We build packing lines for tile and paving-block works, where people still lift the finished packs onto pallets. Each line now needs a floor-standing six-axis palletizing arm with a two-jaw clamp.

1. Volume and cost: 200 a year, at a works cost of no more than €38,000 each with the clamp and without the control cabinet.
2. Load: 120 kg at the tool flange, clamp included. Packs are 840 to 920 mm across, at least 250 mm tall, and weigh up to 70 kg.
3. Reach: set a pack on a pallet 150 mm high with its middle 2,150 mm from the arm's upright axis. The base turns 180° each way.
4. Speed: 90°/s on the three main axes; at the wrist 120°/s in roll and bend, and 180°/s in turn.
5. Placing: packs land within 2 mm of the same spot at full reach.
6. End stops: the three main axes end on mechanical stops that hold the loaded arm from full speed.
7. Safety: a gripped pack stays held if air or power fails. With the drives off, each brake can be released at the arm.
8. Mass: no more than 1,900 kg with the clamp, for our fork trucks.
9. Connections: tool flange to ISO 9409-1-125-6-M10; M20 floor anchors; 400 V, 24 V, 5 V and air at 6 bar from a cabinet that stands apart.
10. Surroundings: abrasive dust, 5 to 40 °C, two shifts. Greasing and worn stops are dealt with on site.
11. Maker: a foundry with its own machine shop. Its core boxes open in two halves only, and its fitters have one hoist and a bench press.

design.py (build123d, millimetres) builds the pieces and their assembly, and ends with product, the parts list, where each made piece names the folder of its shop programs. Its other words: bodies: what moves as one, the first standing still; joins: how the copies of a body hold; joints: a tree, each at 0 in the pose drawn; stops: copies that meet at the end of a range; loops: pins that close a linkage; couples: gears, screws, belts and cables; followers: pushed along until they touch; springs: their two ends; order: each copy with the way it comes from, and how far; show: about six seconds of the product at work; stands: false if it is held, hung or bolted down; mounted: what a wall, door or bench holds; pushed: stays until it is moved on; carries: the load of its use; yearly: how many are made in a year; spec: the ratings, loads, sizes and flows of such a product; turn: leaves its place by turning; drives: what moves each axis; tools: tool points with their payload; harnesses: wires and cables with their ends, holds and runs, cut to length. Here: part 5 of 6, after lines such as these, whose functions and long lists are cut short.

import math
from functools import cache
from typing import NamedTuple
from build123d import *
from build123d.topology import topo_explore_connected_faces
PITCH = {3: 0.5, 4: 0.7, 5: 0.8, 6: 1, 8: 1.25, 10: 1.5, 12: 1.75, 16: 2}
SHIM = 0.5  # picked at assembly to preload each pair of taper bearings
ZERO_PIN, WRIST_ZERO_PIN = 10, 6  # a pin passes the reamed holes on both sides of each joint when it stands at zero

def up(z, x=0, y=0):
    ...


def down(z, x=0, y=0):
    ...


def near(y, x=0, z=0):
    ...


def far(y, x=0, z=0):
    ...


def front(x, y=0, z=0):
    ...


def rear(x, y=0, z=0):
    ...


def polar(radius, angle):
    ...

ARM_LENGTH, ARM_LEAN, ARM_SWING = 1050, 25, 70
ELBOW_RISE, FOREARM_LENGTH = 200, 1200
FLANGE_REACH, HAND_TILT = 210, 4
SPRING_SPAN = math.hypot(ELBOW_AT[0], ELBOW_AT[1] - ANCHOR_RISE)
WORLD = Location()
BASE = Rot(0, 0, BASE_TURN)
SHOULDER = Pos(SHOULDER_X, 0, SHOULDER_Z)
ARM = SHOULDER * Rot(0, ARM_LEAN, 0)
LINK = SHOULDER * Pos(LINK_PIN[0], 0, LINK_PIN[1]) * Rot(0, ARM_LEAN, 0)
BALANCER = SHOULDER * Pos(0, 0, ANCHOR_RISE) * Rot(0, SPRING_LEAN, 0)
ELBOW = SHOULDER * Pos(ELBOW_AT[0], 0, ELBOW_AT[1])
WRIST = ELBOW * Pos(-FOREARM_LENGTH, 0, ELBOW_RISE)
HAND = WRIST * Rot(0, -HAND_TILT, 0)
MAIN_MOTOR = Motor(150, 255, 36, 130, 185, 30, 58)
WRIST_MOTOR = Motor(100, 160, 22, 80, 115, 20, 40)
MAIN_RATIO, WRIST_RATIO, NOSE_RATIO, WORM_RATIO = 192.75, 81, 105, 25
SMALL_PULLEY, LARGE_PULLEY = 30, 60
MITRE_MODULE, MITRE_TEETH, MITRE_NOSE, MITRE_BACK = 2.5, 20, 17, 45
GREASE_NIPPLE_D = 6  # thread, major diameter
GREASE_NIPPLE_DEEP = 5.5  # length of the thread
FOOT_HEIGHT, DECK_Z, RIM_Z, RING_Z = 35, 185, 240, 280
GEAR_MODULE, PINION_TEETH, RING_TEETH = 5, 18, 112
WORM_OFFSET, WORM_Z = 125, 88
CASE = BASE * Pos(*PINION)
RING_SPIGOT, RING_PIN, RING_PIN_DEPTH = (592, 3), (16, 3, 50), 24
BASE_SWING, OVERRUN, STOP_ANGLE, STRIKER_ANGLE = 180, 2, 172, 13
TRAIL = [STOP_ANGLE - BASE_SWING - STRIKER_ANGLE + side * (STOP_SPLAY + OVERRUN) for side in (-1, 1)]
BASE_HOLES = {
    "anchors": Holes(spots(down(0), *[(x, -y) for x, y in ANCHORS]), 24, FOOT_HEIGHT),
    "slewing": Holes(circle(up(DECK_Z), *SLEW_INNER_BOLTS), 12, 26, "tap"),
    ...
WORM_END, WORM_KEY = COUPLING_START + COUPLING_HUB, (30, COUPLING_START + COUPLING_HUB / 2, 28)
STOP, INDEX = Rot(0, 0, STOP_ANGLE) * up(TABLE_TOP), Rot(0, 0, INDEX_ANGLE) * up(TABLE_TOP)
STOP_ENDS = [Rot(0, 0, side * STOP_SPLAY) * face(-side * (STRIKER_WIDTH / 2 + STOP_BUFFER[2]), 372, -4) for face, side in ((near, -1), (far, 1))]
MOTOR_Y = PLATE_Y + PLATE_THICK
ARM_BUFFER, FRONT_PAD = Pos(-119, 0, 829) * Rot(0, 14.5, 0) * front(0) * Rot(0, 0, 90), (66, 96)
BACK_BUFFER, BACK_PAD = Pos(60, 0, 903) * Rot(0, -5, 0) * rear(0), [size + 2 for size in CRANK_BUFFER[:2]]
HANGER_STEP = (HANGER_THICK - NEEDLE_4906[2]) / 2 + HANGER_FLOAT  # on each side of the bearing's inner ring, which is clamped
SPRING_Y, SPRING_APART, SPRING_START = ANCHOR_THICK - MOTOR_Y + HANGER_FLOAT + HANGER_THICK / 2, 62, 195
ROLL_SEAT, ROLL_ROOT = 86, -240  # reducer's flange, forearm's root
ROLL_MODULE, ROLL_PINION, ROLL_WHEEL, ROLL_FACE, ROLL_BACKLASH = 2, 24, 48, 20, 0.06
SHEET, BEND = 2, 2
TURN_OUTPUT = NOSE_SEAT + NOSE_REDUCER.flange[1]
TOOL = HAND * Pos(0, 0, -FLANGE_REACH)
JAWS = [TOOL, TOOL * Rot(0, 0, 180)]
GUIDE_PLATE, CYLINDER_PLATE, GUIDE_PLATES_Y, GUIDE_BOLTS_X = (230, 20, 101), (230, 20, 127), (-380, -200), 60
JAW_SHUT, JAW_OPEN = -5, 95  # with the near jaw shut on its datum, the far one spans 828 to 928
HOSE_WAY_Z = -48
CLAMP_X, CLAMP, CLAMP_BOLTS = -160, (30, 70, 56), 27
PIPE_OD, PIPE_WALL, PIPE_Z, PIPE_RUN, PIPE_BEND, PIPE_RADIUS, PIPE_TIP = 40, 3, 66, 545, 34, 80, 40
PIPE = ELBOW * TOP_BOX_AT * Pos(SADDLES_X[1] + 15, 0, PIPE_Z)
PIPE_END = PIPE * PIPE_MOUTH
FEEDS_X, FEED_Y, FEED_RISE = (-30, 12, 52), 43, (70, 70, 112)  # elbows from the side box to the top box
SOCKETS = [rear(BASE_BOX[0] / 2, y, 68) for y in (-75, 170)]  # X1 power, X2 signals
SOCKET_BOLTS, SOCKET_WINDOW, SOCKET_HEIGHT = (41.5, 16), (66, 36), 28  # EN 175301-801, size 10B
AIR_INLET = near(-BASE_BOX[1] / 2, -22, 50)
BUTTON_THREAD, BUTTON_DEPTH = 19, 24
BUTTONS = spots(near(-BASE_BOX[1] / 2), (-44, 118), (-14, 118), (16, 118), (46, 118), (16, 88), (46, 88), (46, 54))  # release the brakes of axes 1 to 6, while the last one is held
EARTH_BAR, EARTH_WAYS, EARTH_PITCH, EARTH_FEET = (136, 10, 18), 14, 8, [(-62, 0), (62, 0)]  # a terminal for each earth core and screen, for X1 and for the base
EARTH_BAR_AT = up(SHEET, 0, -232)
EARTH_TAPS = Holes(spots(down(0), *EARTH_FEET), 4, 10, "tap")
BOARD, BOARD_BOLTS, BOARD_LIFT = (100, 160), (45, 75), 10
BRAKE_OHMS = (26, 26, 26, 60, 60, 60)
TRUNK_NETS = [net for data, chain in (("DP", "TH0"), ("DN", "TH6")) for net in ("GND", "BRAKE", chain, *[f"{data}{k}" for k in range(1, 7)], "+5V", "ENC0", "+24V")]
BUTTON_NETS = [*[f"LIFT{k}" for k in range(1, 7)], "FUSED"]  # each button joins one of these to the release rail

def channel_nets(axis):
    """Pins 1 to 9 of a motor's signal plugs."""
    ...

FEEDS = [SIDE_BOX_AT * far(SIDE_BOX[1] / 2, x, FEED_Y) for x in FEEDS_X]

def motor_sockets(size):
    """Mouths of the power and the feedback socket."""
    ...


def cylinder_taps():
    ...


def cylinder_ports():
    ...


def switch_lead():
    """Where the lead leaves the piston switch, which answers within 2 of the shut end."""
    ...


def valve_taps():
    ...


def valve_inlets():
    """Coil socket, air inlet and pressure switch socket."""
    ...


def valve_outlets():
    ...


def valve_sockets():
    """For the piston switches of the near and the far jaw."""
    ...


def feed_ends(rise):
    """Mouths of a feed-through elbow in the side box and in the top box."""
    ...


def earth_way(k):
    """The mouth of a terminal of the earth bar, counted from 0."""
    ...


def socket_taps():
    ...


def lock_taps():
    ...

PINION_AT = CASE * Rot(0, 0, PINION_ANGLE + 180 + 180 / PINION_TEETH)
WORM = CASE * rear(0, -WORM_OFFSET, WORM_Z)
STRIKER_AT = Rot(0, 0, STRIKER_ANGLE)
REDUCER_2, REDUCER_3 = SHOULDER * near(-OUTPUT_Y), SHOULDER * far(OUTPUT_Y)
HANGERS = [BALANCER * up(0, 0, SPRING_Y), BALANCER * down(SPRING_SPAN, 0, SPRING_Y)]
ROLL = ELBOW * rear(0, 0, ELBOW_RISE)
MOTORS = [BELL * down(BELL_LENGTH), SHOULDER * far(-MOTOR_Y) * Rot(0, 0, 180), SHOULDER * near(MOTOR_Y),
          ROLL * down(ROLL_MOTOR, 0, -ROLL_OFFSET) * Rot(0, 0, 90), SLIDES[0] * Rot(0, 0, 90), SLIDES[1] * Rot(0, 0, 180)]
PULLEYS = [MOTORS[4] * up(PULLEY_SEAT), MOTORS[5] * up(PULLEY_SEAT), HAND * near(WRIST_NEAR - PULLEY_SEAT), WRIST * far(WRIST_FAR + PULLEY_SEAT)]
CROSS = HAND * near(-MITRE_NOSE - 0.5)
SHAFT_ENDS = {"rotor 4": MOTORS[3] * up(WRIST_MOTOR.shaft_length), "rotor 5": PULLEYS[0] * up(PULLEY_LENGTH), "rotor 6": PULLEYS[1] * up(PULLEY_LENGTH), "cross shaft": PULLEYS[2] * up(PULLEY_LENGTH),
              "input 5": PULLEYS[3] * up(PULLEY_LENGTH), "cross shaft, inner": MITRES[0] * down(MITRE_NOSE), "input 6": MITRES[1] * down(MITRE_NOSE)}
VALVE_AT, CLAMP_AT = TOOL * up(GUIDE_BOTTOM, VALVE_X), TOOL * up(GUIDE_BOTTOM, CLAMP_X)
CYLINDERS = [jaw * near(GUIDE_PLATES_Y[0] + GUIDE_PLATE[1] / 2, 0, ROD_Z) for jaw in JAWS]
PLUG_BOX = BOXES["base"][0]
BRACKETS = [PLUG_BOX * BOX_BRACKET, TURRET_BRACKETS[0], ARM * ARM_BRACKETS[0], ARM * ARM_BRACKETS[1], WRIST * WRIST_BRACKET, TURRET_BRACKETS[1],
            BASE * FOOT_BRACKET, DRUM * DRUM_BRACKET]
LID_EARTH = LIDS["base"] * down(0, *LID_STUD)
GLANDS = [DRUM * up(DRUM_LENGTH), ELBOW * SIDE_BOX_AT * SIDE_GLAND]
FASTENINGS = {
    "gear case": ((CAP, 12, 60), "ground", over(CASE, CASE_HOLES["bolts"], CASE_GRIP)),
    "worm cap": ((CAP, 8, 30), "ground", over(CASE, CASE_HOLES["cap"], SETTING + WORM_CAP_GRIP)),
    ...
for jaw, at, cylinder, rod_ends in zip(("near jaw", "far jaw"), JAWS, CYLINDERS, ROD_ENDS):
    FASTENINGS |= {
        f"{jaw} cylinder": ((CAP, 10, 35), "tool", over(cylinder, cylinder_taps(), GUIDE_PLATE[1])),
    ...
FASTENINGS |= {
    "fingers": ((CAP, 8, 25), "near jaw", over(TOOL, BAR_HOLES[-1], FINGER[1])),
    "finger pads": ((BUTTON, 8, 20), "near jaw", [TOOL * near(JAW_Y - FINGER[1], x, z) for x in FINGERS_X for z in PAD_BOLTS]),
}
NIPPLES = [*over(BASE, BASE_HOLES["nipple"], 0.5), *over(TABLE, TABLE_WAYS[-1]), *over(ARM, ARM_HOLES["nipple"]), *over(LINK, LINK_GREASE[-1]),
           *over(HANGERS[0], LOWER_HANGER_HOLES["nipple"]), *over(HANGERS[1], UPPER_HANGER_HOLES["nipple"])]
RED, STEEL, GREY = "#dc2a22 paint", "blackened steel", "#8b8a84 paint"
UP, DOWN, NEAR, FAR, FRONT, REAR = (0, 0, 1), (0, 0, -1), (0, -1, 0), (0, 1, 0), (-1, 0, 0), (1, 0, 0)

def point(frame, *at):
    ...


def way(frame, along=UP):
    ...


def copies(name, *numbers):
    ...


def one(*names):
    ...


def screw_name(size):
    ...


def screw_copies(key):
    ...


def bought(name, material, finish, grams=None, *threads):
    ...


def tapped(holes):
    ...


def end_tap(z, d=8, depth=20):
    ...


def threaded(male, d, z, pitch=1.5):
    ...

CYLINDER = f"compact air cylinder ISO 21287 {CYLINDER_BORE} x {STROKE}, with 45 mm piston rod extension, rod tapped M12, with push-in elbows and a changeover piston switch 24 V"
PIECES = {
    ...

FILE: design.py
    "Grease nipple": bought("grease nipple M6, DIN 71412 A, straight", "zinc steel", "zinc steel", 3.1, threaded(True, GREASE_NIPPLE_D, -GREASE_NIPPLE_DEEP, PITCH[GREASE_NIPPLE_D])),
    "Tube liner": bought("push-in cable bushing for a bore of 31", "PA6", "black plastic"),
    "Sealing cap": bought("sealing end cap 90 x 10 NBR", "rubber NBR", "black rubber"),
    "Zero plug": bought(f"push-in blanking plug for a hole of {WRIST_ZERO_PIN}", "rubber NBR", "black rubber"),
    "Buffer": bought("polyurethane buffer 90 x 60 x 30", "TPU", "#e08a14 plastic"),
    "Rear buffer": bought("polyurethane buffer 72 x 60 x 30", "TPU", "#e08a14 plastic"),
    "Crank buffer": bought("polyurethane buffer 140 x 50 x 30", "TPU", "#e08a14 plastic"),
    "Stop buffer": bought("polyurethane buffer 80 x 60 x 70, 90 Shore A", "TPU", "#8a8074 plastic"),
    "Small pulley": bought("timing pulley HTD 5M, 30 teeth, 15 mm belt, bore 20, keyway", "aluminium 6061-T6", "aluminium"),
    "Large pulley": bought("timing pulley HTD 5M, 60 teeth, 15 mm belt, bore 20, keyway", "aluminium 6061-T6", "aluminium"),
    "Bend belt": {**bought("timing belt HTD 5M, 15 wide, endless, 925 long", "rubber", "black rubber", 47), "flexible": True},
    "Turn belt": {**bought("timing belt HTD 5M, 15 wide, endless, 640 long", "rubber", "black rubber", 33), "flexible": True},
    "Mitre gear": bought("hardened mitre gear, module 2.5, 20 teeth, bore 20, keyway", "case-hardening steel 16MnCr5", "steel"),
    "Worm key": bought(f"parallel key DIN 6885 A 8 x 7 x {WORM_KEY[2]}", "steel C45", "steel"),
    "Wheel key": bought("parallel key DIN 6885 A 14 x 9 x 63", "steel C45", "steel"),
    "Cross shaft key": bought("parallel key DIN 6885 A 6 x 6 x 20", "steel C45", "steel"),
    "Guide bush": bought("sintered bush 20 x 26 x 16, faced to 12", "sintered bronze", "bronze"),
    "Centre bush": bought("sintered bush 20 x 26 x 16, faced to 12", "sintered bronze", "bronze"),
    "Side bush": bought("sintered bush 12 x 16 x 12, bore D10 for drawn bar", "sintered bronze", "bronze"),
    **{f"{name} wiper": bought(f"single-lip sealing ring {size} NBR", "rubber NBR", "black rubber") for name, size in (("Guide", "20 x 26 x 4"), ("Centre", "20 x 26 x 4"), ("Side", "12 x 16 x 3"))},
    "Conduit plug": bought("split sealing plug for a bore of 31, with holes for two cables and an 8 mm hose", "rubber EPDM", "black rubber"),
    "Air cylinder": bought(CYLINDER, "aluminium", "aluminium", 1350, tapped(cylinder_taps())),
    "Piston rod": bought(CYLINDER, "stainless steel", "stainless steel", 550, end_tap(60, 12, 22)),
    "Valve island": bought("valve island 24 V 4 W, two 5/2 bistable valves with pressure switches, one regulator, inlet check valve, M12 and M8 sockets", "aluminium", "#a8a59c paint", 800, tapped(valve_taps())),
    "Signal elbow": bought("angled bulkhead feed-through M16, M12 4-pole at both ends", "zinc", "nickel", 140, threaded(True, 16, -14)),
    "Air elbow": bought("angled bulkhead air fitting M16, push-in 8", "brass", "nickel", 130, threaded(True, 16, -14)),
    "Air inlet": bought("bulkhead air fitting M16 with strainer, push-in 8", "aluminium", "#45433e paint", 150, threaded(True, 16, -16)),
    "Drum gland": bought("cable gland M40 x 1.5 with six-hole insert", "brass", "nickel", 150, threaded(True, 40, -10)),
    "Side gland": bought("cable gland M25 x 1.5 with three-hole insert", "brass", "nickel", 60, threaded(True, 25, -10)),
    **{f"Locknut M{d}": bought(f"gland locknut M{d} x 1.5", "brass", "nickel", None, threaded(False, d, height)) for d, height in ((16, 5), (25, 5), (40, 6))},
    "Socket": bought("heavy-duty bulkhead socket 10B, screw locking; insert X1 18 contacts and earth, 500 V 16 A; insert X2 42 contacts", "aluminium", "grey paint", 220, tapped(socket_taps()) + tapped(lock_taps())),
    "Plug hood": bought("heavy-duty hood 10B, screw locking, with top entry and gland M25", "aluminium", "grey paint", 240),
    "Earth bar": bought(f"earth terminal bar, {EARTH_WAYS} screw terminals for 0.75 to 10 mm2, 63 A", "brass", "brass", None, tapped(EARTH_TAPS)),
    "Board post": bought("hexagon standoff M3 x 10, tapped through", "brass", "brass", None, end_tap(BOARD_LIFT, 3, BOARD_LIFT)),
    **{f"Washer M{d}": bought(f"large washer ISO 7093 M{d}", "steel", "zinc steel") for d in (8, 10)},
    "Support ring": bought(f"shim ring DIN 988 30 x 42 x {HANGER_STEP}", "steel", "steel"),
    **{f"Shim {bore}": bought(f"shim ring DIN 988 {bore} x {bore + 12} x {SHIM}", "steel", "steel") for bore in (30, 50)},
    "Port grommet": bought("split multi-cable sealing grommet for a hole of 90 in 2 mm sheet", "rubber EPDM", "black rubber"),
    "Pipe grommet": bought("open grommet, bore 40, for a hole of 46 in 2 mm sheet", "rubber EPDM", "black rubber"),
    "Feed grommet": bought("open grommet, bore 16, for a hole of 22 in 2 mm sheet", "rubber EPDM", "black rubber"),
    "Release button": bought("panel push button 19 mm with guard collar, momentary, 24 V 5 A, IP65", "stainless steel", "stainless steel", 25, threaded(True, BUTTON_THREAD, -14, 1)),
    "Button nut": bought("panel nut M19 x 1", "brass", "nickel", None, threaded(False, BUTTON_THREAD, 3, 1)),
    "Outlet liner": bought("edge protection strip 22 x 3", "rubber EPDM", "black rubber"),
    "Earth lock washer": bought("serrated lock washer DIN 6798 A 6.4", "spring steel", "zinc steel"),
    **{name: bought(f"slotted spring pin ISO 8752 {RING_PIN[0]} x {RING_PIN[2]}, heavy duty, 171 kN", "spring steel", STEEL) for name in ("Ring pin", "Shear pin")},
    "Diamond pin": bought("hardened diamond locating pin 10 x 24, press-in shank", "bearing steel 100Cr6", "ground steel"),
    "Dowel": {"bought": "ISO2338 10x24"},
    **{f"Nut M{d}": {"bought": f"ISO4032 M{d}"} for d in (6, 12)},
    **{screw_name(size): {"bought": f"{size[0]} M{size[1]}x{size[2]}"} for size, _, _ in FASTENINGS.values()},
}
for key in ("oil plugs", "turntable", "stop block", "notched ring", "plate 2", "lower link pin", "spring pivot", "anchor pin", "upper hanger", "forearm root", "wrist", "gear case",
            "near cover", "top lid"):  # painted with the arm
    PIECES[screw_name(FASTENINGS[key][0])]["finish"] = RED

END_WASHERS = dict(zip(SHAFT_ENDS, copies("Washer M8", *range(1, len(SHAFT_ENDS) + 1))))
BODIES = {
    "ground": ["Base-1"],
    "turret": [*one("Turret", "Turntable", "Slewing gear ring", "Index bar", "Anchor plate", "Motor plate", "Anchor pin", "Support ring", "Inner ring 4906", "Hanger washer", "Nut M12", "Crank buffer"),
               "Dowel-3", *one("Diamond pin", "Buffer", "Rear buffer", "Stop block", "Shoulder motor"), *copies("Stop buffer", 1, 2), *copies("Shear pin", 1, 2),
               "Grease nipple-2", *copies("Main reducer case", 1, 2), *copies("Input seal", 1, 2), "Main motor-2", *copies("Cable bracket", 2, 6)],
    "lower arm": [*one("Lower arm", "Main reducer output", "Outer ring 61840"), "Buffer-2", "Crank buffer-2", *copies("Cup 30210", 3, 4), *copies("Cable bracket", 3, 4),
                  *copies("Elbow seal", 1, 2), "Grease nipple-3"],
    "crank": [*one("Crank", "Crank hub", "Inner ring 61840", "Counterweight", "Link pin", "Link spacer", "Shim 30"), "Main reducer output-2", *one("Locating cap", "Link cap"), *copies("Shear pin", 3, 4),
              *copies("Cone 30206", 3, 4)],
    "link": ["Link-1", *copies("Cup 30206", 3, 4, 5, 6), *copies("Link seal", 1, 2, 3, 4), *copies("Grease nipple", 4, 5)],
    "elbow housing": [*one("Elbow housing", "Elbow shaft", "Elbow cap", "Spring pivot", "Outer ring 61928", "Roll seal", "Tube seal", "Roll reducer case", "Drum plate", "Drum", "Wrist motor", "Top box", "Top lid",
                           "Side box", "Side lid", "Air elbow", "Drum gland", "Side gland", "Locknut M40", "Locknut M25", "Guide pipe", "Cuff"), *copies("Pipe saddle", 1, 2),
                      "Hanger washer-2", "Inner ring 4906-2", *copies("Nut M6", 4, 5, 6),
                      "Link pin-2", "Shim 50-3", "Locating cap-2", "Link cap-2", "Link spacer-2", "Shim 30-2", *copies("Cone 30206", 5, 6), *copies("Cone 30210", 3, 4), *copies("Long pillar", *range(1, 7)),
                      *copies("Short pillar", 1, 2, 3, 4), *copies("Signal elbow", 1, 2), *copies("Locknut M16", 1, 2, 3), *one("Top gasket", "Side gasket", "Pipe grommet"),
                      *copies("Feed grommet", 1, 2, 3), "Cable bracket-8"],
    "forearm": [*one("Forearm tube", "Root flange", "Wrist flange", "Roll shaft", "Cable tube", "Inner ring 61928", "Roll reducer output", "Wrist housing", "Near cover", "Far cover",
                     "Bend reducer case", "Bend belt", "Turn belt", "Outer ring 61820", "Wrist hatch", "Hatch gasket", "Zero plug"), *copies("Slide plate", 1, 2), *copies("Wrist motor", 2, 3), "Cable bracket-5",
                *copies("Tube liner", 1, 2), *copies("Dowel", 1, 2)],
    "hand": [*one("Hand", "Trunnion", "Cross seal", "Bend reducer output", "Inner ring 61820", "Outer ring 6305", "Turn reducer case"), *copies("Outer ring 6004", 1, 2)],
    "tool": [*one("Tool flange", "Turn reducer output", "Clamp head", "Valve plate", "Valve island", "Conduit block", "Conduit plug"), "Diamond pin-2", *copies("Guide plate", 1, 2), *copies("Guide bush", *range(1, 9)), *copies("Guide wiper", *range(1, 17)),
             *copies("Cylinder plate", 1, 2), *copies("Tie strap", 1, 2), *copies("Air cylinder", 1, 2)],
    "near jaw": [*one("Jaw bar", "Jaw beam", "Grip plate", "Jaw lining", "Piston rod"), *copies("Jaw rod", 1, 2), *copies("Washer M10", 1, 2), *copies("Finger", 1, 2), *copies("Finger pad", 1, 2)],
    "far jaw": ["Jaw bar-2", "Jaw beam-2", "Grip plate-2", "Jaw lining-2", "Piston rod-2", *copies("Jaw rod", 3, 4), *copies("Washer M10", 3, 4)],
    "lower hanger": [*one("Lower hanger", "Outer ring 4906"), *copies("Centre rod", 1, 2), *copies("Upper cup", 1, 2), *copies("Side bush", 1, 2, 3, 4), *copies("Side wiper", *range(1, 9)), "Grease nipple-6"],
    "upper hanger": ["Upper hanger-1", "Outer ring 4906-2", *copies("Side rod", 1, 2, 3, 4), *copies("Lower cup", 1, 2), *copies("Centre bush", 1, 2), *copies("Centre wiper", 1, 2, 3, 4), "Grease nipple-7"],
    "striker": ["Striker-1", *copies("Track pin", 1, 2)],
    "pinion": [*one("Pinion shaft", "Worm wheel", "Wheel key", "Wheel spacer", "End washer"), "Shim 50-2", *copies("Cone 30210", 1, 2)],
    "rotor 1": [*one("Worm", "Worm key", "Coupling spider", "Hub spacer", "Main rotor"), *copies("Coupling hub", 1, 2), *copies("Cone 30206", 1, 2)],
    "rotor 2": ["Main rotor-2", "Main reducer input-1"],
    "rotor 3": ["Main rotor-3", "Main reducer input-2"],
    "input 4": one("Roll reducer input", "Roll wheel"),
    "rotor 4": one("Wrist rotor", "Roll pinion"),
    "input 5": one("Bend reducer input", "Large pulley"),
    "rotor 5": ["Wrist rotor-2", "Small pulley-1"],
    "input 6": [*one("Turn reducer input", "Inner ring 6305"), "Mitre gear-2"],
    "cross shaft": [*one("Cross shaft", "Mitre gear"), "Small pulley-3", *copies("Cross shaft key", 1, 2), *copies("Inner ring 6004", 1, 2)],
    "rotor 6": ["Wrist rotor-3", "Small pulley-2"],
}
BODIES["lower hanger"] += copies("Spring", 1, 2)  # they are squeezed between the cups of both hangers
for key, (_, body, _) in FASTENINGS.items():
    BODIES[body] += screw_copies(key)
for shaft, washer in END_WASHERS.items():
    BODIES[shaft.split(",")[0]].append(washer)

PILLARS = {"Base": copies("Base pillar", *range(1, 7)), "Top": copies("Long pillar", *range(1, 7)), "Side": copies("Short pillar", *range(1, 5))}
PRESSED = {  # what each piece has pressed in or on
    "Bearing neck-1": ["Cup 30210-1", *copies("Pinion seal", 1, 2)],
    "Notched ring-1": ["Slewing seal-1", *copies("Ring pin", 1, 2, 3, 4)],
    "Gear case-1": ["Cup 30210-2", *copies("Cup 30206", 1, 2), "Sealing cap-1", "Bearing neck-1"],
    "Seal ring-1": ["Worm seal-1"],
    "Worm-1": [*copies("Cone 30206", 1, 2), "Coupling hub-1"],
    "Pinion shaft-1": [*copies("Cone 30210", 1, 2), "Worm wheel-1"],
    "Turntable-1": ["Dowel-3", "Diamond pin-1"],
    "Stop block-1": copies("Shear pin", 1, 2),
    "Striker-1": copies("Track pin", 1, 2),
    "Crank-1": copies("Shear pin", 3, 4),
    "Anchor plate-1": ["Input seal-1"],
    "Motor plate-1": ["Input seal-2"],
    "Lower arm-1": ["Outer ring 61840-1", *copies("Cup 30210", 3, 4), *copies("Elbow seal", 1, 2)],
    "Crank hub-1": ["Inner ring 61840-1"],
    "Link-1": [*copies("Cup 30206", 3, 4, 5, 6), *copies("Link seal", 1, 2, 3, 4)],
    "Lower hanger-1": ["Outer ring 4906-1"],
    "Upper hanger-1": ["Outer ring 4906-2"],
    **{f"Lower cup-{k}": [f"Centre bush-{k}", *copies("Centre wiper", 2 * k - 1, 2 * k)] for k in (1, 2)},
    **{f"Upper cup-{k}": [*copies("Side bush", 2 * k - 1, 2 * k), *copies("Side wiper", *range(4 * k - 3, 4 * k + 1))] for k in (1, 2)},
    "Elbow housing-1": one("Outer ring 61928", "Roll seal"),
    "Elbow shaft-1": copies("Cone 30210", 3, 4),
    "Roll shaft-1": one("Inner ring 61928", "Dowel"),
    "Cable tube-1": copies("Tube liner", 1, 2),
    "Wrist housing-1": ["Outer ring 61820-1", "Dowel-2", "Zero plug-1"],
    "Trunnion-1": [*one("Inner ring 61820", "Cross seal"), *copies("Outer ring 6004", 1, 2)],
    "Cross shaft-1": copies("Inner ring 6004", 1, 2),
    "Hand-1": ["Outer ring 6305-1"],
    "Turn reducer input-1": ["Inner ring 6305-1"],
    "Tool flange-1": ["Diamond pin-2"],
    "Conduit block-1": ["Conduit plug-1"],
    **{f"Cylinder plate-{k}": [*copies("Guide bush", 4 * k - 3, 4 * k - 2), *copies("Guide wiper", *range(8 * k - 7, 8 * k - 3))] for k in (1, 2)},
    **{f"Guide plate-{k}": [*copies("Guide bush", 4 * k - 1, 4 * k), *copies("Guide wiper", *range(8 * k - 3, 8 * k + 1))] for k in (1, 2)},
}
JOINS = [[guest, host, "press"] for host, guests in PRESSED.items() for guest in guests] + [
    ["Root flange-1", "Forearm tube-1", "weld"], ["Wrist flange-1", "Forearm tube-1", "weld"],  # MAG fillet welds
    ["Cable tube-1", "Roll shaft-1", "glue"], ["Roll wheel-1", "Roll reducer input-1", "glue"],  # retaining compound; the wheel's key takes its torque
    ["Jaw lining-1", "Grip plate-1", "glue"], ["Jaw lining-2", "Grip plate-2", "glue"], ["Outlet liner-1", "Base-1", "glue"], ["Port grommet-1", "Base box-1", "snap"],
    ["Hatch gasket-1", "Wrist hatch-1", "glue"], *[[grommet, "Top box-1", "snap"] for grommet in ("Pipe grommet-1", *copies("Feed grommet", 1, 2, 3))],
    *[[f"{box} gasket-1", f"{box} lid-1", "glue"] for box in PILLARS], *[[name, f"{box} box-1", "weld"] for box, names in PILLARS.items() for name in names]]


def hinge(name, on, moves, frame, limits=None, **more):
    return {"name": name, "type": "hinge", "on": on, "moves": moves, "at": point(frame), "axis": way(frame), **({"range": limits} if limits else {}), **more}


# The elbow's range counts from the lower arm. Motor 3 moves it through crank and link, and the controller limits the crank as well:
# the forearm stays between 25 degrees up (shoulder + elbow at most 25; the crank meets its buffer at 26) and 112 down
# The clamp's conduit is long enough for the wrist's whole travel. With the forearm rolled over, the jaws sweep close past its cuff, so the cell's program turns the clamp only while it hangs down
JOINTS = [
    hinge("base", "ground", "turret", up(DECK_Z + 50), [-BASE_SWING, BASE_SWING]),
    hinge("shoulder", "turret", "lower arm", SHOULDER * far(0), [-ARM_SWING - ARM_LEAN, ARM_SWING - ARM_LEAN], after={"elbow": -20}),
    hinge("elbow", "lower arm", "elbow housing", ELBOW * far(0), [-50, 80], after={"shoulder": -62}),
    hinge("roll", "elbow housing", "forearm", ROLL, [-300, 300]),
    hinge("bend", "forearm", "hand", WRIST * far(0), [90 + HAND_TILT - 120, 90 + HAND_TILT + 120]),
    hinge("turn", "hand", "tool", HAND * down(-TURN_OUTPUT), [-360, 360]),
    *[{"name": jaw, "type": "slide", "on": "tool", "moves": jaw, "at": point(at), "axis": way(at), "range": [JAW_SHUT, JAW_OPEN]} for jaw, at in zip(("near jaw", "far jaw"), CYLINDERS)],
    hinge("crank", "turret", "crank", REDUCER_3),
    hinge("link", "crank", "link", LINK * far(0)),
    hinge("lower hanger", "turret", "lower hanger", HANGERS[0] * far(0)),
    {"name": "balancer", "type": "slide", "on": "lower hanger", "moves": "upper hanger", "at": point(HANGERS[0], SPRING_APART, 0, SPRING_SPAN / 2), "axis": way(HANGERS[0]), "range": [-27, 142]},
    hinge("striker", "ground", "striker", up(RIM_Z), TRAIL),
    hinge("pinion", "ground", "pinion", CASE * up(WORM_Z)),
    hinge("rotor 1", "ground", "rotor 1", WORM),
    hinge("rotor 2", "turret", "rotor 2", SHOULDER * far(-MOTOR_Y)),
    hinge("rotor 3", "turret", "rotor 3", SHOULDER * far(MOTOR_Y)),
    hinge("input 4", "elbow housing", "input 4", ROLL * up(ROLL_SEAT)),
    hinge("rotor 4", "elbow housing", "rotor 4", MOTORS[3] * down(0)),
    hinge("input 5", "forearm", "input 5", PULLEYS[3]),
    hinge("rotor 5", "forearm", "rotor 5", MOTORS[4]),
    hinge("input 6", "hand", "input 6", HAND * down(-MITRE_BACK)),
    hinge("cross shaft", "hand", "cross shaft", CROSS),
    hinge("rotor 6", "forearm", "rotor 6", MOTORS[5]),
]


def couple(follows, drive, ratio, *between, **more):
    return {"follows": follows, "drive": drive, "ratio": ratio, "between": list(between), **more}


COUPLES = [
    couple("pinion", "base", -RING_TEETH / PINION_TEETH, "Pinion shaft-1", "Slewing gear ring-1"),
    couple("rotor 1", "pinion", WORM_RATIO, "Worm-1", "Worm wheel-1", unit=True),
    couple("rotor 2", "shoulder", MAIN_RATIO, "Main reducer input-1", "Main reducer output-1", unit=True),
    couple("rotor 3", "crank", MAIN_RATIO, "Main reducer input-2", "Main reducer output-2", unit=True),
    couple("input 4", "roll", WRIST_RATIO, "Roll reducer input-1", "Roll reducer output-1", unit=True),
    couple("rotor 4", "input 4", -ROLL_WHEEL / ROLL_PINION, "Roll pinion-1", "Roll wheel-1"),
    couple("input 5", "bend", WRIST_RATIO, "Bend reducer input-1", "Bend reducer output-1", unit=True),
    couple("rotor 5", "input 5", LARGE_PULLEY / SMALL_PULLEY, "Small pulley-1", "Large pulley-1", belt="Bend belt-1"),
    couple("input 6", "turn", NOSE_RATIO, "Turn reducer input-1", "Turn reducer output-1", unit=True),
    couple("cross shaft", "input 6", -1, "Mitre gear-1", "Mitre gear-2"),
    couple("rotor 6", "cross shaft", 1, "Small pulley-2", "Small pulley-3", belt="Turn belt-1"),  # motor 6 also turns by the angle of the bend
]
# Motor torque x ratio x 0.8 (0.65 through the worm); peaks are kept within what reducers, belts and link bearings bear.
# At full reach motor 2 holds 4700 N m less the springs' 1700, six sevenths of its rating;
# the forearm's own moment goes through the link to motor 3.
DRIVES = [
    {"joint": "base", "by": one("Main motor", "Main rotor"), "rated": 2300, "peak": 4000, "speed": 90, "brake": True},
    {"joint": "shoulder", "by": ["Shoulder motor-1", "Main rotor-2"], "rated": 3500, "peak": 8700, "speed": 90, "brake": True},
    {"joint": "elbow", "by": ["Main motor-2", "Main rotor-3"], "rated": 3500, "peak": 8700, "speed": 90, "brake": True, "with": "shoulder"},
    {"joint": "roll", "by": one("Wrist motor", "Wrist rotor"), "rated": 620, "peak": 1800, "speed": 120, "brake": True},
    {"joint": "bend", "by": ["Wrist motor-2", "Wrist rotor-2"], "rated": 620, "peak": 1500, "speed": 120, "brake": True},
    {"joint": "turn", "by": ["Wrist motor-3", "Wrist rotor-3"], "rated": 400, "peak": 1000, "speed": 180, "brake": True, "with": "bend"},
    # The near jaw, at 6 bar, shuts to its end and places the pack; the far one, regulated to 5 bar, presses it there. The linings then hold 2600 N.
    # Each piston switch lies in series with its pressure switch: a grip is reported with the near jaw at its end and the far one short of it.
    {"joint": "near jaw", "by": one("Air cylinder", "Piston rod"), "rated": 2600, "peak": 2800, "speed": 100},
    {"joint": "far jaw", "by": ["Air cylinder-2", "Piston rod-2"], "rated": 2200, "peak": 2350, "speed": 100},
]


# ---------------------------------------------------------------- order of assembly
def put(names, direction=None, travel=400):
    names = [names] if isinstance(names, str) else names
    return {"put": names, **({"from": list(direction), "travel": travel} if direction else {})}


def fasten(*keys):
    """Steps that drive the screws of these fastenings, one step for each direction."""
    steps = []
    for key in keys:
        size, _, places = FASTENINGS[key]
        for direction in dict.fromkeys(tuple(way(place)) for place in places):
            steps.append(put([name for name, place in zip(screw_copies(key), places) if tuple(way(place)) == direction], direction, size[2] + 25))
    return steps


def fasten_round(key):
    """Steps for a circle of screws that are brought in from the side."""
    size, _, places = FASTENINGS[key]
    middle = sum((place.position for place in places), Vector()) / len(places)
    return [{"put": [name], "path": [way(place, (0, 0, size[2] + 25)), point(Pos((place.position - middle).normalized() * 400))]} for name, place in zip(screw_copies(key), places)]


def cap_shaft(shaft):
    return [put(END_WASHERS[shaft], way(SHAFT_ENDS[shaft]), 20), *fasten(f"end of {shaft}")]


def pin_link(k, eye):
    return [put(f"Link pin-{k}", NEAR), put(f"Locating cap-{k}", NEAR), put(f"Link cap-{k}", FAR), *fasten(f"{eye} link cap", f"{eye} link pin")]


def fill_eye(k):
    return [put(taper(30206, 2 * k + 1), NEAR), put(f"Link seal-{2 * k - 1}", NEAR), put(f"Shim 30-{k}", FAR), put(f"Link spacer-{k}", FAR),
            put(taper(30206, 2 * k + 2), FAR), put(f"Link seal-{2 * k}", FAR)]


def group(name, first, *steps):
    return {"group": name, "steps": [put(first), *steps]}


def taper(number, k):
    return [f"Cup {number}-{k}", f"Cone {number}-{k}"]


def ball(number, k=1):
    return [f"Outer ring {number}-{k}", f"Inner ring {number}-{k}"]


def gearing(name, k=1):
    return [f"{name} reducer {part}-{k}" for part in ("case", "output", "input")]


def servo(axis):
    return DRIVES[axis - 1]["by"]


def jaw_steps(k, jaw, *fingers):
    outward, inward, below = way(JAWS[k - 1], NEAR), way(JAWS[k - 1], FAR), way(TOOL, DOWN)
    pair = (2 * k - 1, 2 * k)
    return [group(f"{jaw} drive", f"Cylinder plate-{k}", put(copies("Guide bush", 4 * k - 3, 4 * k - 2), outward, 40),
                  put(copies("Guide wiper", 8 * k - 7, 8 * k - 6), outward, 20), put(copies("Guide wiper", 8 * k - 5, 8 * k - 4), inward, 20), put([f"Air cylinder-{k}", f"Piston rod-{k}"], inward, 100), *fasten(f"{jaw} cylinder")),
            put(f"@{jaw} drive", below), put(f"Guide plate-{k}", below), put(copies("Guide bush", 4 * k - 1, 4 * k), inward, 40),
            put(copies("Guide wiper", 8 * k - 3, 8 * k - 2), outward, 20), put(copies("Guide wiper", 8 * k - 1, 8 * k), inward, 20),
            put(copies("Jaw rod", *pair), outward), put(f"Jaw bar-{k}", outward), *fasten(f"{jaw} bar", f"{jaw} piston"), put(copies("Washer M10", *pair), inward, 20), *fasten(f"{jaw} stops"),
            *fingers, group(f"{jaw} face", f"Grip plate-{k}", put(f"Jaw lining-{k}", inward)), put(f"@{jaw} face", inward, 20), put(f"Jaw beam-{k}", outward), *fasten(f"{jaw} beam")]


BASE_FRONT, BASE_REAR, BELOW_TOOL, BELOW_SPRINGS = way(BASE, FRONT), way(BASE, REAR), way(TOOL, DOWN), way(BALANCER, DOWN)
ORDER = [
    put("Base-1"), put("Outlet liner-1", way(BASE, NEAR), 60), put("Grease nipple-1", way(NIPPLES[0]), 30), put("Cable bracket-7", UP), *fasten("foot bracket"),
    # The worm drive is built, shimmed and filled on the bench. It goes into the base on trestles; the bush is turned until the mesh is free of play, and then all is tightened from above.
    group("bearing neck", "Bearing neck-1", put("Pinion seal-1", DOWN), put(taper(30210, 1), UP), put("Pinion seal-2", UP)),
    group("pinion", "Pinion shaft-1", put("@bearing neck", DOWN), put("Wheel spacer-1", DOWN), put("Shim 50-2", DOWN), put("Wheel key-1", way(PINION_AT, REAR)), put("Worm wheel-1", DOWN)),
    # The motor's coupling hub slides on over its key and is locked by its set screw; the worm's is warmed to 150 C, so that no press force goes through a bearing
    group("motor 1", servo(1), put("Hub spacer-1", BASE_FRONT), put("Coupling hub-2", BASE_FRONT), *fasten("hub 2")),
    group("seal ring", "Seal ring-1", put("Worm seal-1", BASE_FRONT)),
    group("worm drive", "Gear case-1", put("@pinion", UP), put(taper(30210, 2), DOWN), put("End washer-1", DOWN), *fasten("pinion shaft"), put("Sealing cap-1", DOWN),
          put("Worm-1", BASE_REAR), put(taper(30206, 1), BASE_FRONT), put(taper(30206, 2), BASE_REAR), put("Shim 50-1", BASE_FRONT),
          put("Setting ring-1", BASE_FRONT), put("Worm cap-1", BASE_FRONT), *fasten("worm cap", "oil plugs"), put("Breather-1", UP), put("Setting ring-2", BASE_REAR), put("@seal ring", BASE_REAR),
          put("Worm key-1", way(WORM, REAR), 30), put("Coupling hub-1", BASE_REAR), *fasten("hub 1"), put("Coupling spider-1", BASE_REAR),
          put("Motor bell-1", BASE_REAR), *fasten("bell"), put("@motor 1", BASE_REAR), *fasten("motor 1"), put("Eccentric bush-1", UP)),
    put("@worm drive", DOWN), put(one("Slewing inner ring", "Slewing gear ring"), UP), *fasten("slewing bearing", "eccentric bush", "gear case"),
    # The striker is hooked over the rim, and its pins are pressed through the hook into the track
    group("ring", "Notched ring-1", put("Striker-1", way(STRIKER_AT, REAR)), put(copies("Track pin", 1, 2), DOWN)),
    put("@ring", UP), put(copies("Ring pin", 1, 2, 3, 4), UP), *fasten("notched ring"), put("Slewing seal-1", UP),
    group("plug box", "Base box-1", put(PILLARS["Base"], UP), put("Port grommet-1", BASE_FRONT), put("Cable bracket-1", UP), *fasten("box bracket"), put(copies("Nut M6", 1, 2), UP),
          put(copies("Release button", *range(1, 8)), way(BASE, NEAR), 40), put(copies("Button nut", *range(1, 8)), way(BASE, FAR), 25),
          put(copies("Socket", 1, 2), BASE_REAR), *fasten("sockets"), put("Air inlet-1", way(BASE, NEAR)), put("Locknut M16-4", way(BASE, FAR), 30),
          put("Earth bar-1", UP), *fasten("earth bar"), put(copies("Board post", *range(1, 7)), UP), *fasten("board posts"), put("Brake board-1", UP), *fasten("board")),
    put("@plug box", BASE_REAR), *fasten("base box"), put("Earth lock washer-1", BASE_REAR, 20), *fasten("earth stud"),
    group("turret", "Turntable-1", put(["Dowel-3", "Diamond pin-1"], UP), put("Turret-1", UP), *fasten("turret"), put(copies("Cable bracket", 2, 6), UP, 600), *fasten("turret bracket"),
          put(one("Rear buffer", "Buffer"), NEAR), put("Crank buffer-1", UP), *fasten("turret buffers"), put("Grease nipple-2", UP, 30)),
    put("@turret", UP), *fasten_round("turntable"), {"put": ["Index bar-1"], "path": [[0, 0, 50], way(INDEX, (400, 0, 0))]}, *fasten("index bar"),
    group("stop", "Stop block-1", *[put(f"Stop buffer-{k}", way(STOP * end)) for k, end in enumerate(STOP_ENDS, 1)], *fasten("stop buffers")),
    put("@stop", way(STOP, REAR)), put(copies("Shear pin", 1, 2), UP, 70), {"put": screw_copies("stop block"), "path": [[0, 0, 80], way(STOP, (400, 0, 0))]},
    group("link", "Link-1", *fill_eye(1), *fill_eye(2), put(copies("Grease nipple", 4, 5), way(LINK, REAR), 30)),
    group("crank", "Crank-1", put("@link", way(ARM)), *pin_link(1, "lower")),
    group("crank hub", "Crank hub-1", put(ball(61840), NEAR)),
    group("lower arm", "Lower arm-1", put(taper(30210, 3), NEAR), put("Elbow shaft-1", FAR), put("Shim 50-3", FAR), put(taper(30210, 4), FAR), put("Elbow seal-1", NEAR), put("Elbow seal-2", FAR),
          put("Grease nipple-3", way(ARM, REAR), 30), put("Buffer-2", way(ARM * ARM_BUFFER)), put("Crank buffer-2", way(ARM * BACK_BUFFER)), *fasten("arm buffer"),
          put(copies("Cable bracket", 3, 4), way(ARM, REAR)), *fasten("lower bracket", "upper bracket"), put("@crank", way(ARM, REAR)), put("@crank hub", FAR)),
    put("@lower arm", UP, 600),
    *[step for k, side, holder in ((2, NEAR, "Anchor plate-1"), (3, FAR, "Motor plate-1")) for step in (
        put(gearing("Main", k - 1), side), *fasten(f"output {k}"), put(holder, side), *fasten(f"plate {k}", f"grease plugs {k}"), put(f"Input seal-{k - 1}", side), put(servo(k), side), *fasten(f"motor {k}"))],
    group("motor 4", "Drum plate-1", put("Tube seal-1", REAR), put("Cable bracket-8", REAR), *fasten("drum bracket"),
          put(servo(4), REAR), *fasten("motor 4"), put("Roll pinion-1", FRONT), *cap_shaft("rotor 4")),
    group("cable tube", "Cable tube-1", put("Tube liner-1", FRONT), put("Tube liner-2", REAR)),
    group("elbow", "Elbow housing-1", put(ball(61928), FRONT), put("Roll seal-1", FRONT), put(gearing("Roll"), REAR), *fasten("case 4"), put("Roll shaft-1", FRONT), *fasten("output 4"),
          put("Roll wheel-1", REAR), put("Dowel-1", FRONT), put("@cable tube", REAR), put("@motor 4", REAR), *fasten("drum plate", "grease plugs 4")),
    put("@elbow", UP), put("Spring pivot-1", NEAR), *fasten("spring pivot"), put("Elbow cap-1", FAR), *fasten("elbow cap"),
    *pin_link(2, "upper"), put("Counterweight-1", REAR), put(copies("Shear pin", 3, 4), DOWN, 80), *fasten("counterweight"),
    *[group(f"upper cup {k}", f"Upper cup-{k}", put(copies("Side bush", 2 * k - 1, 2 * k), BELOW_SPRINGS),
            put(copies("Side wiper", 4 * k - 3, 4 * k - 2), way(BALANCER)), put(copies("Side wiper", 4 * k - 1, 4 * k), BELOW_SPRINGS), put(f"Centre rod-{k}", BELOW_SPRINGS), *fasten(f"upper cup {k}")) for k in (1, 2)],
    *[group(f"lower cup {k}", f"Lower cup-{k}", put(f"Centre bush-{k}", way(BALANCER)), put(f"Centre wiper-{2 * k - 1}", BELOW_SPRINGS), put(f"Centre wiper-{2 * k}", way(BALANCER))) for k in (1, 2)],
    group("lower hanger", "Lower hanger-1", put(ball(4906), NEAR), put("Support ring-1", NEAR), put("Grease nipple-6", way(NIPPLES[5]), 30)),
    # A press holds each coil squeezed while its lower cup is screwed to the side rods
    group("balancer", "Upper hanger-1", put(ball(4906, 2), NEAR), put("Grease nipple-7", way(NIPPLES[6]), 30), put(copies("Side rod", 1, 2, 3, 4), BELOW_SPRINGS),
          *[put(name, BELOW_SPRINGS, 700) for k in (1, 2) for name in (f"@upper cup {k}", f"Spring-{k}", f"@lower cup {k}")], *fasten("lower cups"),
          put("@lower hanger", BELOW_SPRINGS), *fasten("cross bolts")),
    # Two screw spreaders between the hangers draw the balancer to length on the bench, and come out once both pins are fast; grease sticks the support ring in place
    {**put("@balancer", NEAR), "turn": {"at": point(HANGERS[1]), "axis": FAR, "angle": 12}}, put("Hanger washer-2", NEAR), *fasten("upper hanger"),
    put("Anchor pin-1", NEAR), *fasten("anchor pin"), *[{"put": [name], "path": [[0, 27, 0], [-400, 0, 200]]} for name in one("Hanger washer", "Nut M12")],
    group("tube", "Forearm tube-1", put("Root flange-1", REAR), put("Wrist flange-1", FRONT)), put("@tube", FRONT), *fasten_round("forearm root"),
    # A sleeve and a screw in the shaft's tapped end draw the bearing on, so that no force goes through the reducer
    group("turn reducer", gearing("Turn"), put(ball(6305), way(HAND)), put("Mitre gear-2", way(HAND)), *cap_shaft("input 6")),
    group("hand", "Hand-1", put("@turn reducer", BELOW_TOOL), *fasten("case 6", "grease plug 6", "mitre plugs"), put("Tool flange-1", BELOW_TOOL), *fasten("tool flange"), put("Diamond pin-2", BELOW_TOOL)),
    group("trunnion", "Trunnion-1", put("Cross seal-1", FAR), put(ball(6004, 1), FAR), put("Cross shaft-1", NEAR), put(ball(6004, 2), NEAR), put(copies("Cross shaft key", 1, 2), way(CROSS, REAR)),
          put("Mitre gear-1", FAR), *cap_shaft("cross shaft, inner")),
    *[group(f"motor {k}", f"Slide plate-{k - 4}", put(servo(k), back), *fasten(f"motor {k}"), put(f"Small pulley-{k - 4}", side), *cap_shaft(f"rotor {k}")) for k, side, back in ((5, FAR, NEAR), (6, NEAR, FAR))],
    group("wrist", "Wrist housing-1", put("Dowel-2", REAR), put("Cable bracket-5", REAR), *fasten("wrist bracket"), put(ball(61820), NEAR), put("@hand", FRONT), put(gearing("Bend"), FAR), *fasten("case 5", "output 5"),
          put("@trunnion", NEAR), *fasten("trunnion"),
          # With its motor slid in, each belt is hung on the motor's pulley; the driven pulley is laid in the belt and goes onto its shaft with it. The slide plate then tensions it
          put("@motor 6", NEAR), put("Small pulley-3", NEAR), {"put": ["Turn belt-1"], "in_place": "wound"}, *cap_shaft("cross shaft"), *fasten("plate 6"),
          put("@motor 5", FAR), put("Large pulley-1", FAR), {"put": ["Bend belt-1"], "in_place": "wound"}, *cap_shaft("input 5"), *fasten("plate 5")),
    put("@wrist", FRONT), *fasten_round("wrist"),
    group("top box", "Top box-1", put(PILLARS["Top"], UP), put("Pipe grommet-1", FRONT), put(copies("Feed grommet", 1, 2, 3), NEAR), *fasten("top studs"), put("Nut M6-4", FAR, 20)),
    put("@top box", UP), *fasten("top box"), put(copies("Pipe saddle", 1, 2), UP), *fasten("saddles"), put("Guide pipe-1", FRONT), *fasten("pipe"), put("Cuff-1", way(PIPE_END)), *fasten("cuff"),
    group("side box", "Side box-1", put(PILLARS["Side"], NEAR), put([*copies("Signal elbow", 1, 2), "Air elbow-1"], UP), put(copies("Locknut M16", 1, 2, 3), DOWN, 30),
          put("Side gland-1", REAR), put("Locknut M25-1", FRONT, 20), *fasten("side studs"), put(copies("Nut M6", 5, 6), REAR, 20)),
    put("@side box", NEAR), *fasten("side box"),
    put("Far cover-1", FAR), *fasten("far cover"), put("Zero plug-1", NEAR, 30), put("Near cover-1", NEAR), *fasten("near cover"),
    group("hatch", "Wrist hatch-1", put("Hatch gasket-1", DOWN)), put("@hatch", UP), *fasten("hatch"),

    # The arm's six free cable ends go through the open gland; once they are plugged, the drum slides home along them
    group("drum", "Drum-1", put("Drum gland-1", REAR), put("Locknut M40-1", FRONT)), put("@drum", REAR), *fasten("drum"),
    group("valve", "Valve plate-1", put(one("Valve island", "Conduit block"), way(TOOL)), put("Conduit plug-1", way(TOOL, REAR), 30), *fasten("valve")),
    group("clamp", "Clamp head-1", *jaw_steps(1, "near jaw", put(copies("Finger", 1, 2), BELOW_TOOL), *fasten("fingers")), *jaw_steps(2, "far jaw"), *fasten("guide plates"),
          put(copies("Finger pad", 1, 2), FAR, 50), *fasten("finger pads")),
    put("@clamp", BELOW_TOOL), *fasten("clamp head"), put("@valve", BELOW_TOOL), *fasten("valve plate"),
    put(copies("Tie strap", 1, 2), BELOW_TOOL), *fasten("straps"),
    group("base lid", "Base lid-1", put("Base gasket-1", DOWN), *fasten("lid stud"), put("Earth lock washer-2", DOWN), put("Nut M6-3", DOWN)), put("@base lid", UP), *fasten("base lid"),
    group("side lid", "Side lid-1", put("Side gasket-1", FAR)), put("@side lid", NEAR), *fasten("side lid"),
    group("top lid", "Top lid-1", put("Top gasket-1", DOWN)), put("@top lid", UP), *fasten("top lid"), put(copies("Plug hood", 1, 2), BASE_REAR), *fasten("hoods"),
]


# ---------------------------------------------------------------- wiring
# From the cabinet, through X1: 400 V from six drives, 10 A to each of motors 1 to 3 and 4 A to each of motors 4 to 6, each with its earth and screen.
# Through X2 and the brake board: 5 V, 0.9 A, with its own 0 V and a sense pair, and a twisted data pair to each encoder; the six thermal protectors in one chain to the cabinet's input;
# 24 V, 3.9 A from the brake output, with its own return, fused at 1.5 A for each brake; 24 V with a battery behind it, fused at 5 A, through the enabling button to the six release buttons.
# Through X2 and the boxes on the elbow: 24 V, 0.3 A from three outputs to the clamp's valves, and two inputs from its pressure switches. Air at 6 bar.
# The stop buttons and the fence's switch open the cabinet's contactors, which cut the drives and the brake output.
# All cables of the arm are torsion cable for 360 degrees a metre: axis 1 twists its upright half metre by 180 degrees each way, axis 4 its metre by 300.
def end(on, by, place, **more):
    return {"on": on, "by": by, "at": point(place), "out": way(place), "row": way(place, REAR), **more}


def tie(bracket, along, *at):
    return {"tie": f"Cable bracket-{bracket}", "at": point(BRACKETS[bracket - 1], *at), "along": way(BRACKETS[bracket - 1], along)}


def hold(place, by=None):
    return {**({"by": by} if by else {}), "at": point(place), "along": way(place)}


def run(start, length, stop, frame=WORLD, *through, **more):
    return {"via": [start, length, *[point(frame, *at) for at in through], stop], **more}


def fan(start, lengths):
    return [run(start, length, stop) for stop, length in lengths.items()]


def cable(kind, start, stop, nets, colours, amps):
    return {"kind": kind, "from": start, "to": stop, "cores": [[net, str(pin), str(pin), colour, load] for pin, (net, colour, load) in enumerate(zip(nets, colours, amps), 1)]}


def tool_lines(start, stop):
    colours = ("brown", "white", "blue", "black")
    return [cable("4x0.34 robot cable", f"{start} coils", f"{stop} coils", ("SHUT1", "SHUT2", "COM", "OPEN"), colours, (0.1, 0.1, 0.3, 0.2)),
            cable("4x0.34 robot cable", f"{start} switches", f"{stop} switches", ("TOOL24", "GRIP1", "TOOL0", "GRIP2"), colours, (0.05, 0.01, 0.05, 0.01)),
            {"kind": "black PU hose 8x6", "d": 8, "from": f"{start} air", "to": f"{stop} air"}]


def motor_lines(axis, power, signals):
    """The two cables of a motor, each between a pair of ends. The fifth core is the screen's drain wire."""
    size, amps = (2.5, 10) if axis < 4 else (0.75, 4)
    coil = round(24 / BRAKE_OHMS[axis - 1], 1)
    return [cable(f"4x{size} screened torsion robot cable", *power, (f"U{axis}", f"V{axis}", f"W{axis}", "PE"), ("brown", "black", "grey", "green-yellow"), (amps, amps, amps, 0)),
            cable("9x0.25 screened torsion robot cable", *signals, channel_nets(axis), ("green", "brown", "blue", "grey", "black", "yellow", "white", "red", "pink"),
                  (0.02, 0.15, 0.01, coil, 0, 0.02, 0.15, 0.01, coil))]


def drum_plug(by, face, x, mate):
    """One half of a plug pair over motor 4."""
    place = ELBOW * face(0, x, ELBOW_RISE + 108)
    return {"by": by, "at": point(place), "out": way(place), "row": way(place, REAR), "body": "elbow housing", "mates": mate, "fitted_in_place": True, "keyed": "numbered sleeves"}


def contacts(socket, x, y, pitch=4.5):
    return end(f"Socket-{socket}", "screw", PLUG_BOX * SOCKETS[socket - 1] * down(-10, x, y), pitch=pitch)


def earth_terminals(middle):
    return end("Earth bar-1", "ferrule", PLUG_BOX * EARTH_BAR_AT * earth_way(middle), pitch=EARTH_PITCH)


def power_tails(axis, cores):
    """From the end of the jacket the phases go to X1; the earth core and the sleeved screen each go to a terminal of the earth bar."""
    size, stops = 2.5 if axis < 4 else 0.75, [f"P{axis}.1", f"P{axis}.2", f"P{axis}.3", f"PE{axis}.1"]
    wires = [[net, f"T{axis}.{pin}", stop, f"{size} mm2 {colour} flex", amps] for (net, pin, _, colour, amps), stop in zip(cores, stops)]
    return [*wires, ["PE", f"T{axis}.5", f"PE{axis}.2", f"{size} mm2 green-yellow flex", 0]]


def feed_plugs(name, side):
    lines = (("coils", "Signal elbow-1", "M12 4", {"keyed": "A code"}), ("switches", "Signal elbow-2", "M12 4", {"keyed": "B code"}), ("air", "Air elbow-1", "fitting", {}))
    return {f"{name} {line}": end(on, by, ELBOW * feed * feed_ends(rise)[side], fitted_in_place=True, **more) for (line, on, by, more), feed, rise in zip(lines, FEEDS, FEED_RISE)}


BOX_TIE, JACKET = (-14.5, 0, 47), 65  # the power cables fan out from this tie, and their jackets end so far on
LOOP_LEAN = 17  # the tie lies askew in its slots, so that both loops leave the arm's back leaning away from the elbow
DRUM_PLUGS = {"XM5": 222, "XE5": 246, "XM6": 270, "XE6": 294}  # x of the pairs where the forearm's harness parts from the arm's
ARM_ENDS = {"X2 coils": contacts(2, -14, 9), "X2 switches": contacts(2, 14, 9), "X2 air": end("Air inlet-1", "fitting", PLUG_BOX * AIR_INLET * down(-16)), **feed_plugs("side", 0)}
ARM_ENDS["side air"]["after"] = screw_copies("side box")[-1]
ARM_CABLES, ARM_WIRES, FOREARM_ENDS, FOREARM_CABLES = tool_lines("X2", "side"), [], {}, []
for axis, at in enumerate(MOTORS, 1):
    large = axis < 4
    for line, by, socket in zip("ME", ("M23 6", "M23 12") if large else ("Mini-Fit 2x2", "Micro-Fit 2x5"), motor_sockets(MAIN_MOTOR if large else WRIST_MOTOR)):
        (FOREARM_ENDS if axis > 4 else ARM_ENDS)[f"{line}{axis}"] = end(servo(axis)[0], by, at * socket, fitted_in_place=True, keyed="numbered sleeves", **({"exit": way(at)} if large else {}))
        if axis > 4:
            pair = f"X{line}{axis}"
            ARM_ENDS[pair], FOREARM_ENDS[pair] = drum_plug(by, far, DRUM_PLUGS[pair], f"Forearm.{pair}"), drum_plug(by, near, DRUM_PLUGS[pair], f"Arm.{pair}")
    column = (axis - 1) % 3 - 1
    splay = Rot(10 if large else -2, 0, 11 * column + 4)
    jacket = BRACKETS[0] * Pos(*BOX_TIE) * splay * Pos(0, JACKET) * splay * far(0)
    ARM_ENDS[f"T{axis}"] = hold(jacket, "strip")
    ARM_ENDS[f"P{axis}"] = contacts(1, 21 * column, -9 if large else 9)
    ARM_ENDS[f"PE{axis}"] = earth_terminals(2 * axis - 0.5)
    ARM_ENDS[f"J{axis}"] = {"board": "Brake board-1", "ref": f"J{axis}", "keyed": "numbered sleeves and stepped lengths"}
    power, signals = [f"{'X' if axis > 4 else ''}{line}{axis}" for line in "ME"]
    ARM_CABLES += motor_lines(axis, (f"T{axis}", power), (f"J{axis}", signals))
    ARM_WIRES += power_tails(axis, ARM_CABLES[-2]["cores"])
    if axis > 4:
        FOREARM_CABLES += motor_lines(axis, (power, f"M{axis}"), (signals, f"E{axis}"))
TRUNK_WIRES = {"GN": ("AWG20 blue", 2), "BR": ("AWG20 orange", 2), "+2": ("AWG20 red", 2), "+5": ("AWG20 brown", 0.9), "EN": ("AWG20 white", 0.9), "TH": ("AWG24 violet", 0.01),
               "DP": ("AWG24 green", 0.02), "DN": ("AWG24 yellow", 0.02)}  # the second wires of +5V and ENC0 are the sense pair
TAILS = [(66, 75, 140), (66, 80, 140), (68, 90, 155), (67, 85, 115), (66, 85, 135), (68, 95, 150)]  # of each power cable in the base box: jacket, phases, earth and screen
HARNESSES = [
    {"name": "Arm", "after": "@tube", "ends": ARM_ENDS, "cables": ARM_CABLES, "wires": ARM_WIRES,
     "holds": {"signals": hold(PLUG_BOX * far(25, -35, 95)), "box": tie(1, FAR, *BOX_TIE),
               "near foot": tie(7, FAR, -17, 0, 47), "far foot": tie(7, FAR, 12, 0, 47), "near deck": tie(2, UP, -17, 0, 22), "far deck": tie(6, UP, -8, 0, 22),
               "arm foot": tie(3, REAR, 1.5, 24.5, 47), "arm top": tie(4, (0, *polar(1, -LOOP_LEAN)), 15, 0, 47),
               "drum": hold(GLANDS[0] * up(8), "Drum gland-1"), "side": hold(GLANDS[1] * up(8), "Side gland-1"),
               "fork 1": hold(BASE * Pos(193, -330, 165) * Rot(-30, 0, 0) * far(0)), "fork 2": hold(Pos(-175, -365, 610) * Rot(20, -20, 0)), "fork 3": hold(Pos(-175, 365, 610) * Rot(-20, -20, 0))},
     "runs": [*fan("box", {"signals": 197, "X2 air": 150}),
              *[tail for k, (jacket, phases, earths) in enumerate(TAILS, 1) for tail in (run("box", jacket, f"T{k}"), *fan(f"T{k}", {f"P{k}": phases, f"PE{k}": earths}))],
              *fan("signals", {"J1": 87, "J2": 105, "J3": 130, "J4": 150, "J5": 180, "J6": 200, "X2 coils": 195, "X2 switches": 220}),
              run("box", 530, "fork 1", BASE, (330, -40, 60), (262, -140, 80), (205, -235, 105), cover="ties"), *fan("fork 1", {"M1": 175, "E1": 140}),
              run("box", 380, "near foot", BASE, (250, 0, 65), cover="ties"), run("near foot", 685, "near deck", BASE, (35, -5, 110), (0, -20, 280), (-15, -60, 470), cover="braid"),
              run("box", 385, "far foot", BASE, (250, 30, 65), cover="ties"), run("far foot", 740, "far deck", BASE, (35, 27, 110), (0, 25, 280), (-30, 65, 470), cover="braid"),
              *[run(deck, 735, f"fork {axis}", WORLD, *[(x, side * y, z) for x, y, z in ((30, 105, 670), (110, 150, 630), (135, 230, 595), (70, 300, 555), (-20, 325, 515), (-110, 335, 525))], cover="ties")
                for deck, axis, side in (("near deck", 2, -1), ("far deck", 3, 1))],
              *fan("fork 2", {"M2": 185, "E2": 200}), *fan("fork 3", {"M3": 200, "E3": 185}),
              run("near deck", 585, "arm foot", SHOULDER, (110, -82, -80), (35, -65, 50), cover="ties"),
              run("arm foot", 655, "arm top", ARM, (0, -80, 540), (45, -96, 700), cover="ties"),
              run("arm top", 1150, "side", ELBOW, (90, -115, -105), (200, -140, -85), (330, -150, -95), (460, -150, -75), (572, -150, -15), (600, -155, 85), (490, -165, 180), (315, -170, 222), cover="braid"),
              run("arm top", 975, "drum", ELBOW, (90, -90, -105), (200, -95, -70), (330, -90, -65), (440, -60, -80), (542, -40, -55), (565, -25, 15), (520, -10, 130), cover="braid"),
              *fan("side", {"side coils": 150, "side switches": 105, "side air": 72}),
              *[run("drum", 305, plug, ELBOW, (275, 25, 200), (255, 80, z + 45), (290, 118, z + 15)) for plug, z in (("M4", 139), ("E4", 117))],
              *[run("drum", length, plug, ELBOW, (295, 30, 203), ((295 + x) / 2, 95, 250), (x, 55, 304)) for (plug, x), length in zip(DRUM_PLUGS.items(), (295, 290, 280, 275))]]},
    {"name": "Forearm", "after": "@wrist", "ends": FOREARM_ENDS, "cables": FOREARM_CABLES, "holds": {"plate": tie(8, FAR, -10, 0, 47), "wrist": tie(5, UP, 1.5, -21, 52)},
     "runs": [*[run("plate", length, plug, ELBOW, ((222 + x) / 2, -110, 255), (x, -60, 306)) for (plug, x), length in zip(DRUM_PLUGS.items(), (210, 215, 220, 235))],
              run("plate", 1005, "wrist", ROLL, (0, 0, 180), (0, 0, -240)), *fan("wrist", {"M5": 94, "E5": 108}),
              *[run("wrist", length, plug, WRIST, (425, y, 40), (350, y, 72), (285, 22, 92)) for plug, length, y in (("M6", 298, 5), ("E6", 313, -5))]]},
    {"name": "Board", "after": "@plug box", "ends": {"J7": {"board": "Brake board-1", "ref": "J7"}, "X2": contacts(2, 0, -9, 3)},
     "runs": [run("J7", 80, "X2", cover="twisted")], "wires": [[net, f"J7.{pin}", f"X2.{pin}", *TRUNK_WIRES[net[:2]]] for pin, net in enumerate(TRUNK_NETS, 1)]},
    {"name": "Earth feed", "after": "@plug box", "runs": [run("X1", 135, "bar")], "wires": [["PE", "X1.1", "bar.1", "4 mm2 green-yellow"]],
     "ends": {"X1": end("Socket-1", "screw", PLUG_BOX * SOCKETS[0] * front(1 - SOCKET_WINDOW[0] / 2, 0, -6.5)), "bar": earth_terminals(EARTH_WAYS - 1)}},
    {"name": "Earth", "after": "Earth lock washer-1", "runs": [run("bar", 95, "stud")], "wires": [["PE", "bar.1", "stud.1", "4 mm2 green-yellow"]],
     "ends": {"bar": earth_terminals(0),
              "stud": {**end(screw_copies("earth stud")[0], "ring M6", BASE * BASE_HOLES["earth"].places[0] * rear(0, 0, SHEET + 0.7)), "row": BASE_REAR}}},
    {"name": "Lid earth", "after": "Earth lock washer-1", "runs": [run("X1", 190, "lid", PLUG_BOX, (45, -15, 100))], "wires": [["PE", "X1.1", "lid.1", "4 mm2 green-yellow flex"]],
     "ends": {"X1": end("Socket-1", "screw", PLUG_BOX * SOCKETS[0] * rear(SOCKET_WINDOW[0] / 2 - 1, 0, -6.5)), "lid": {**end("Nut M6-3", "ring M6", LID_EARTH * far(0, 0, 0.7)), "row": DOWN}}},
    {"name": "Buttons", "after": "@plug box", "holds": {"fork": hold(PLUG_BOX * near(-165, 20, 122))},
     "runs": [run("J8", 440, "fork", PLUG_BOX, (10, 150, 118), (20, 0, 126), cover="ties"), *[run("fork", length, f"S{k}") for k, length in enumerate((110, 90, 80, 85, 90, 95, 115), 1)]],
     "ends": {"J8": {"board": "Brake board-1", "ref": "J8"},
              **{f"S{k}": end(f"Release button-{k}", "solder", PLUG_BOX * button * down(-BUTTON_DEPTH), pitch=6) for k, button in enumerate(BUTTONS, 1)}},
     "wires": [wire for k, net in enumerate(BUTTON_NETS, 1) for wire in (["RELEASE", f"J8.{k}", f"S{k}.1", "AWG20 red", 0.9], [net, f"J8.{k + 7}", f"S{k}.2", "AWG20 orange", 0.9])]},
    {"name": "Tool", "after": "@valve", "cables": tool_lines("top", "valve"),
     "ends": {**feed_plugs("top", 1), **{f"valve {line}": end("Valve island-1", by, VALVE_AT * inlet, fitted_in_place=True, keyed=code)
                                         for (line, by, code), inlet in zip((("coils", "M12 4", "A code"), ("air", "fitting", "hose"), ("switches", "M12 4", "B code")), valve_inlets())}},
     "holds": {"top": hold(PIPE * front(25)), "cuff": hold(PIPE_END * up(8), "Cuff-1"), "block": hold(CLAMP_AT * rear(0, 0, CLAMP[2] / 2), "Conduit block-1")},
     "runs": [*fan("top", {"top coils": 115, "top switches": 160, "top air": 210}), run("top", 674, "cuff", PIPE, (0, 0, 0), (-PIPE_RUN, 0, 0)),
              run("cuff", 1930, "block", WORLD, (-553, 32, 2239), (-611, 160, 2254), (-692, 320, 2250), (-852, 400, 2201), (-1049, 320, 2121), (-1205, 140, 2039),
                  (-1303, -40, 1958), (-1352, -160, 1867), (-1344, -180, 1784), (-1289, -100, 1707), (-1203, -20, 1663), cover="grey conduit 23"),
              *fan("block", {"valve coils": 57, "valve switches": 57, "valve air": 94})]},
]
for k, outlet in enumerate(valve_outlets()):
    jaw, port = divmod(k, 2)
    HARNESSES.append({"name": f"Jaw hose {k + 1}", "after": "@valve", "cables": [{"kind": "PU hose 6x4", "d": 6, "from": "valve", "to": "cylinder"}],
                      "ends": {"valve": end("Valve island-1", "fitting", VALVE_AT * outlet), "cylinder": end(f"Air cylinder-{jaw + 1}", "fitting", CYLINDERS[jaw] * cylinder_ports()[port])},
                      "runs": [run("valve", (350, 260)[port], "cylinder", JAWS[jaw], (18 * port - 9, GUIDE_PLATES_Y[1], HOSE_WAY_Z + 5))]})
for k, (jaw, cylinder, socket) in enumerate(zip(JAWS, CYLINDERS, valve_sockets()), 1):
    HARNESSES.append({"name": f"Piston switch {k}", "after": "@valve",
                      "cables": [cable("3x0.14 cable", "valve", "switch", (f"PRESSED{k}", f"SHORT{k}", f"HOME{k}"), ("brown", "blue", "black"), (0.01, 0.01, 0.01))],
                      "ends": {"valve": end("Valve island-1", "M8 3", VALVE_AT * socket, keyed="numbered sleeves"), "switch": end(f"Air cylinder-{k}", "lead", cylinder * switch_lead(), pitch=1.2)},
                      "runs": [run("valve", 170, "switch", jaw, (-7, GUIDE_PLATES_Y[1], HOSE_WAY_Z - 5))]})
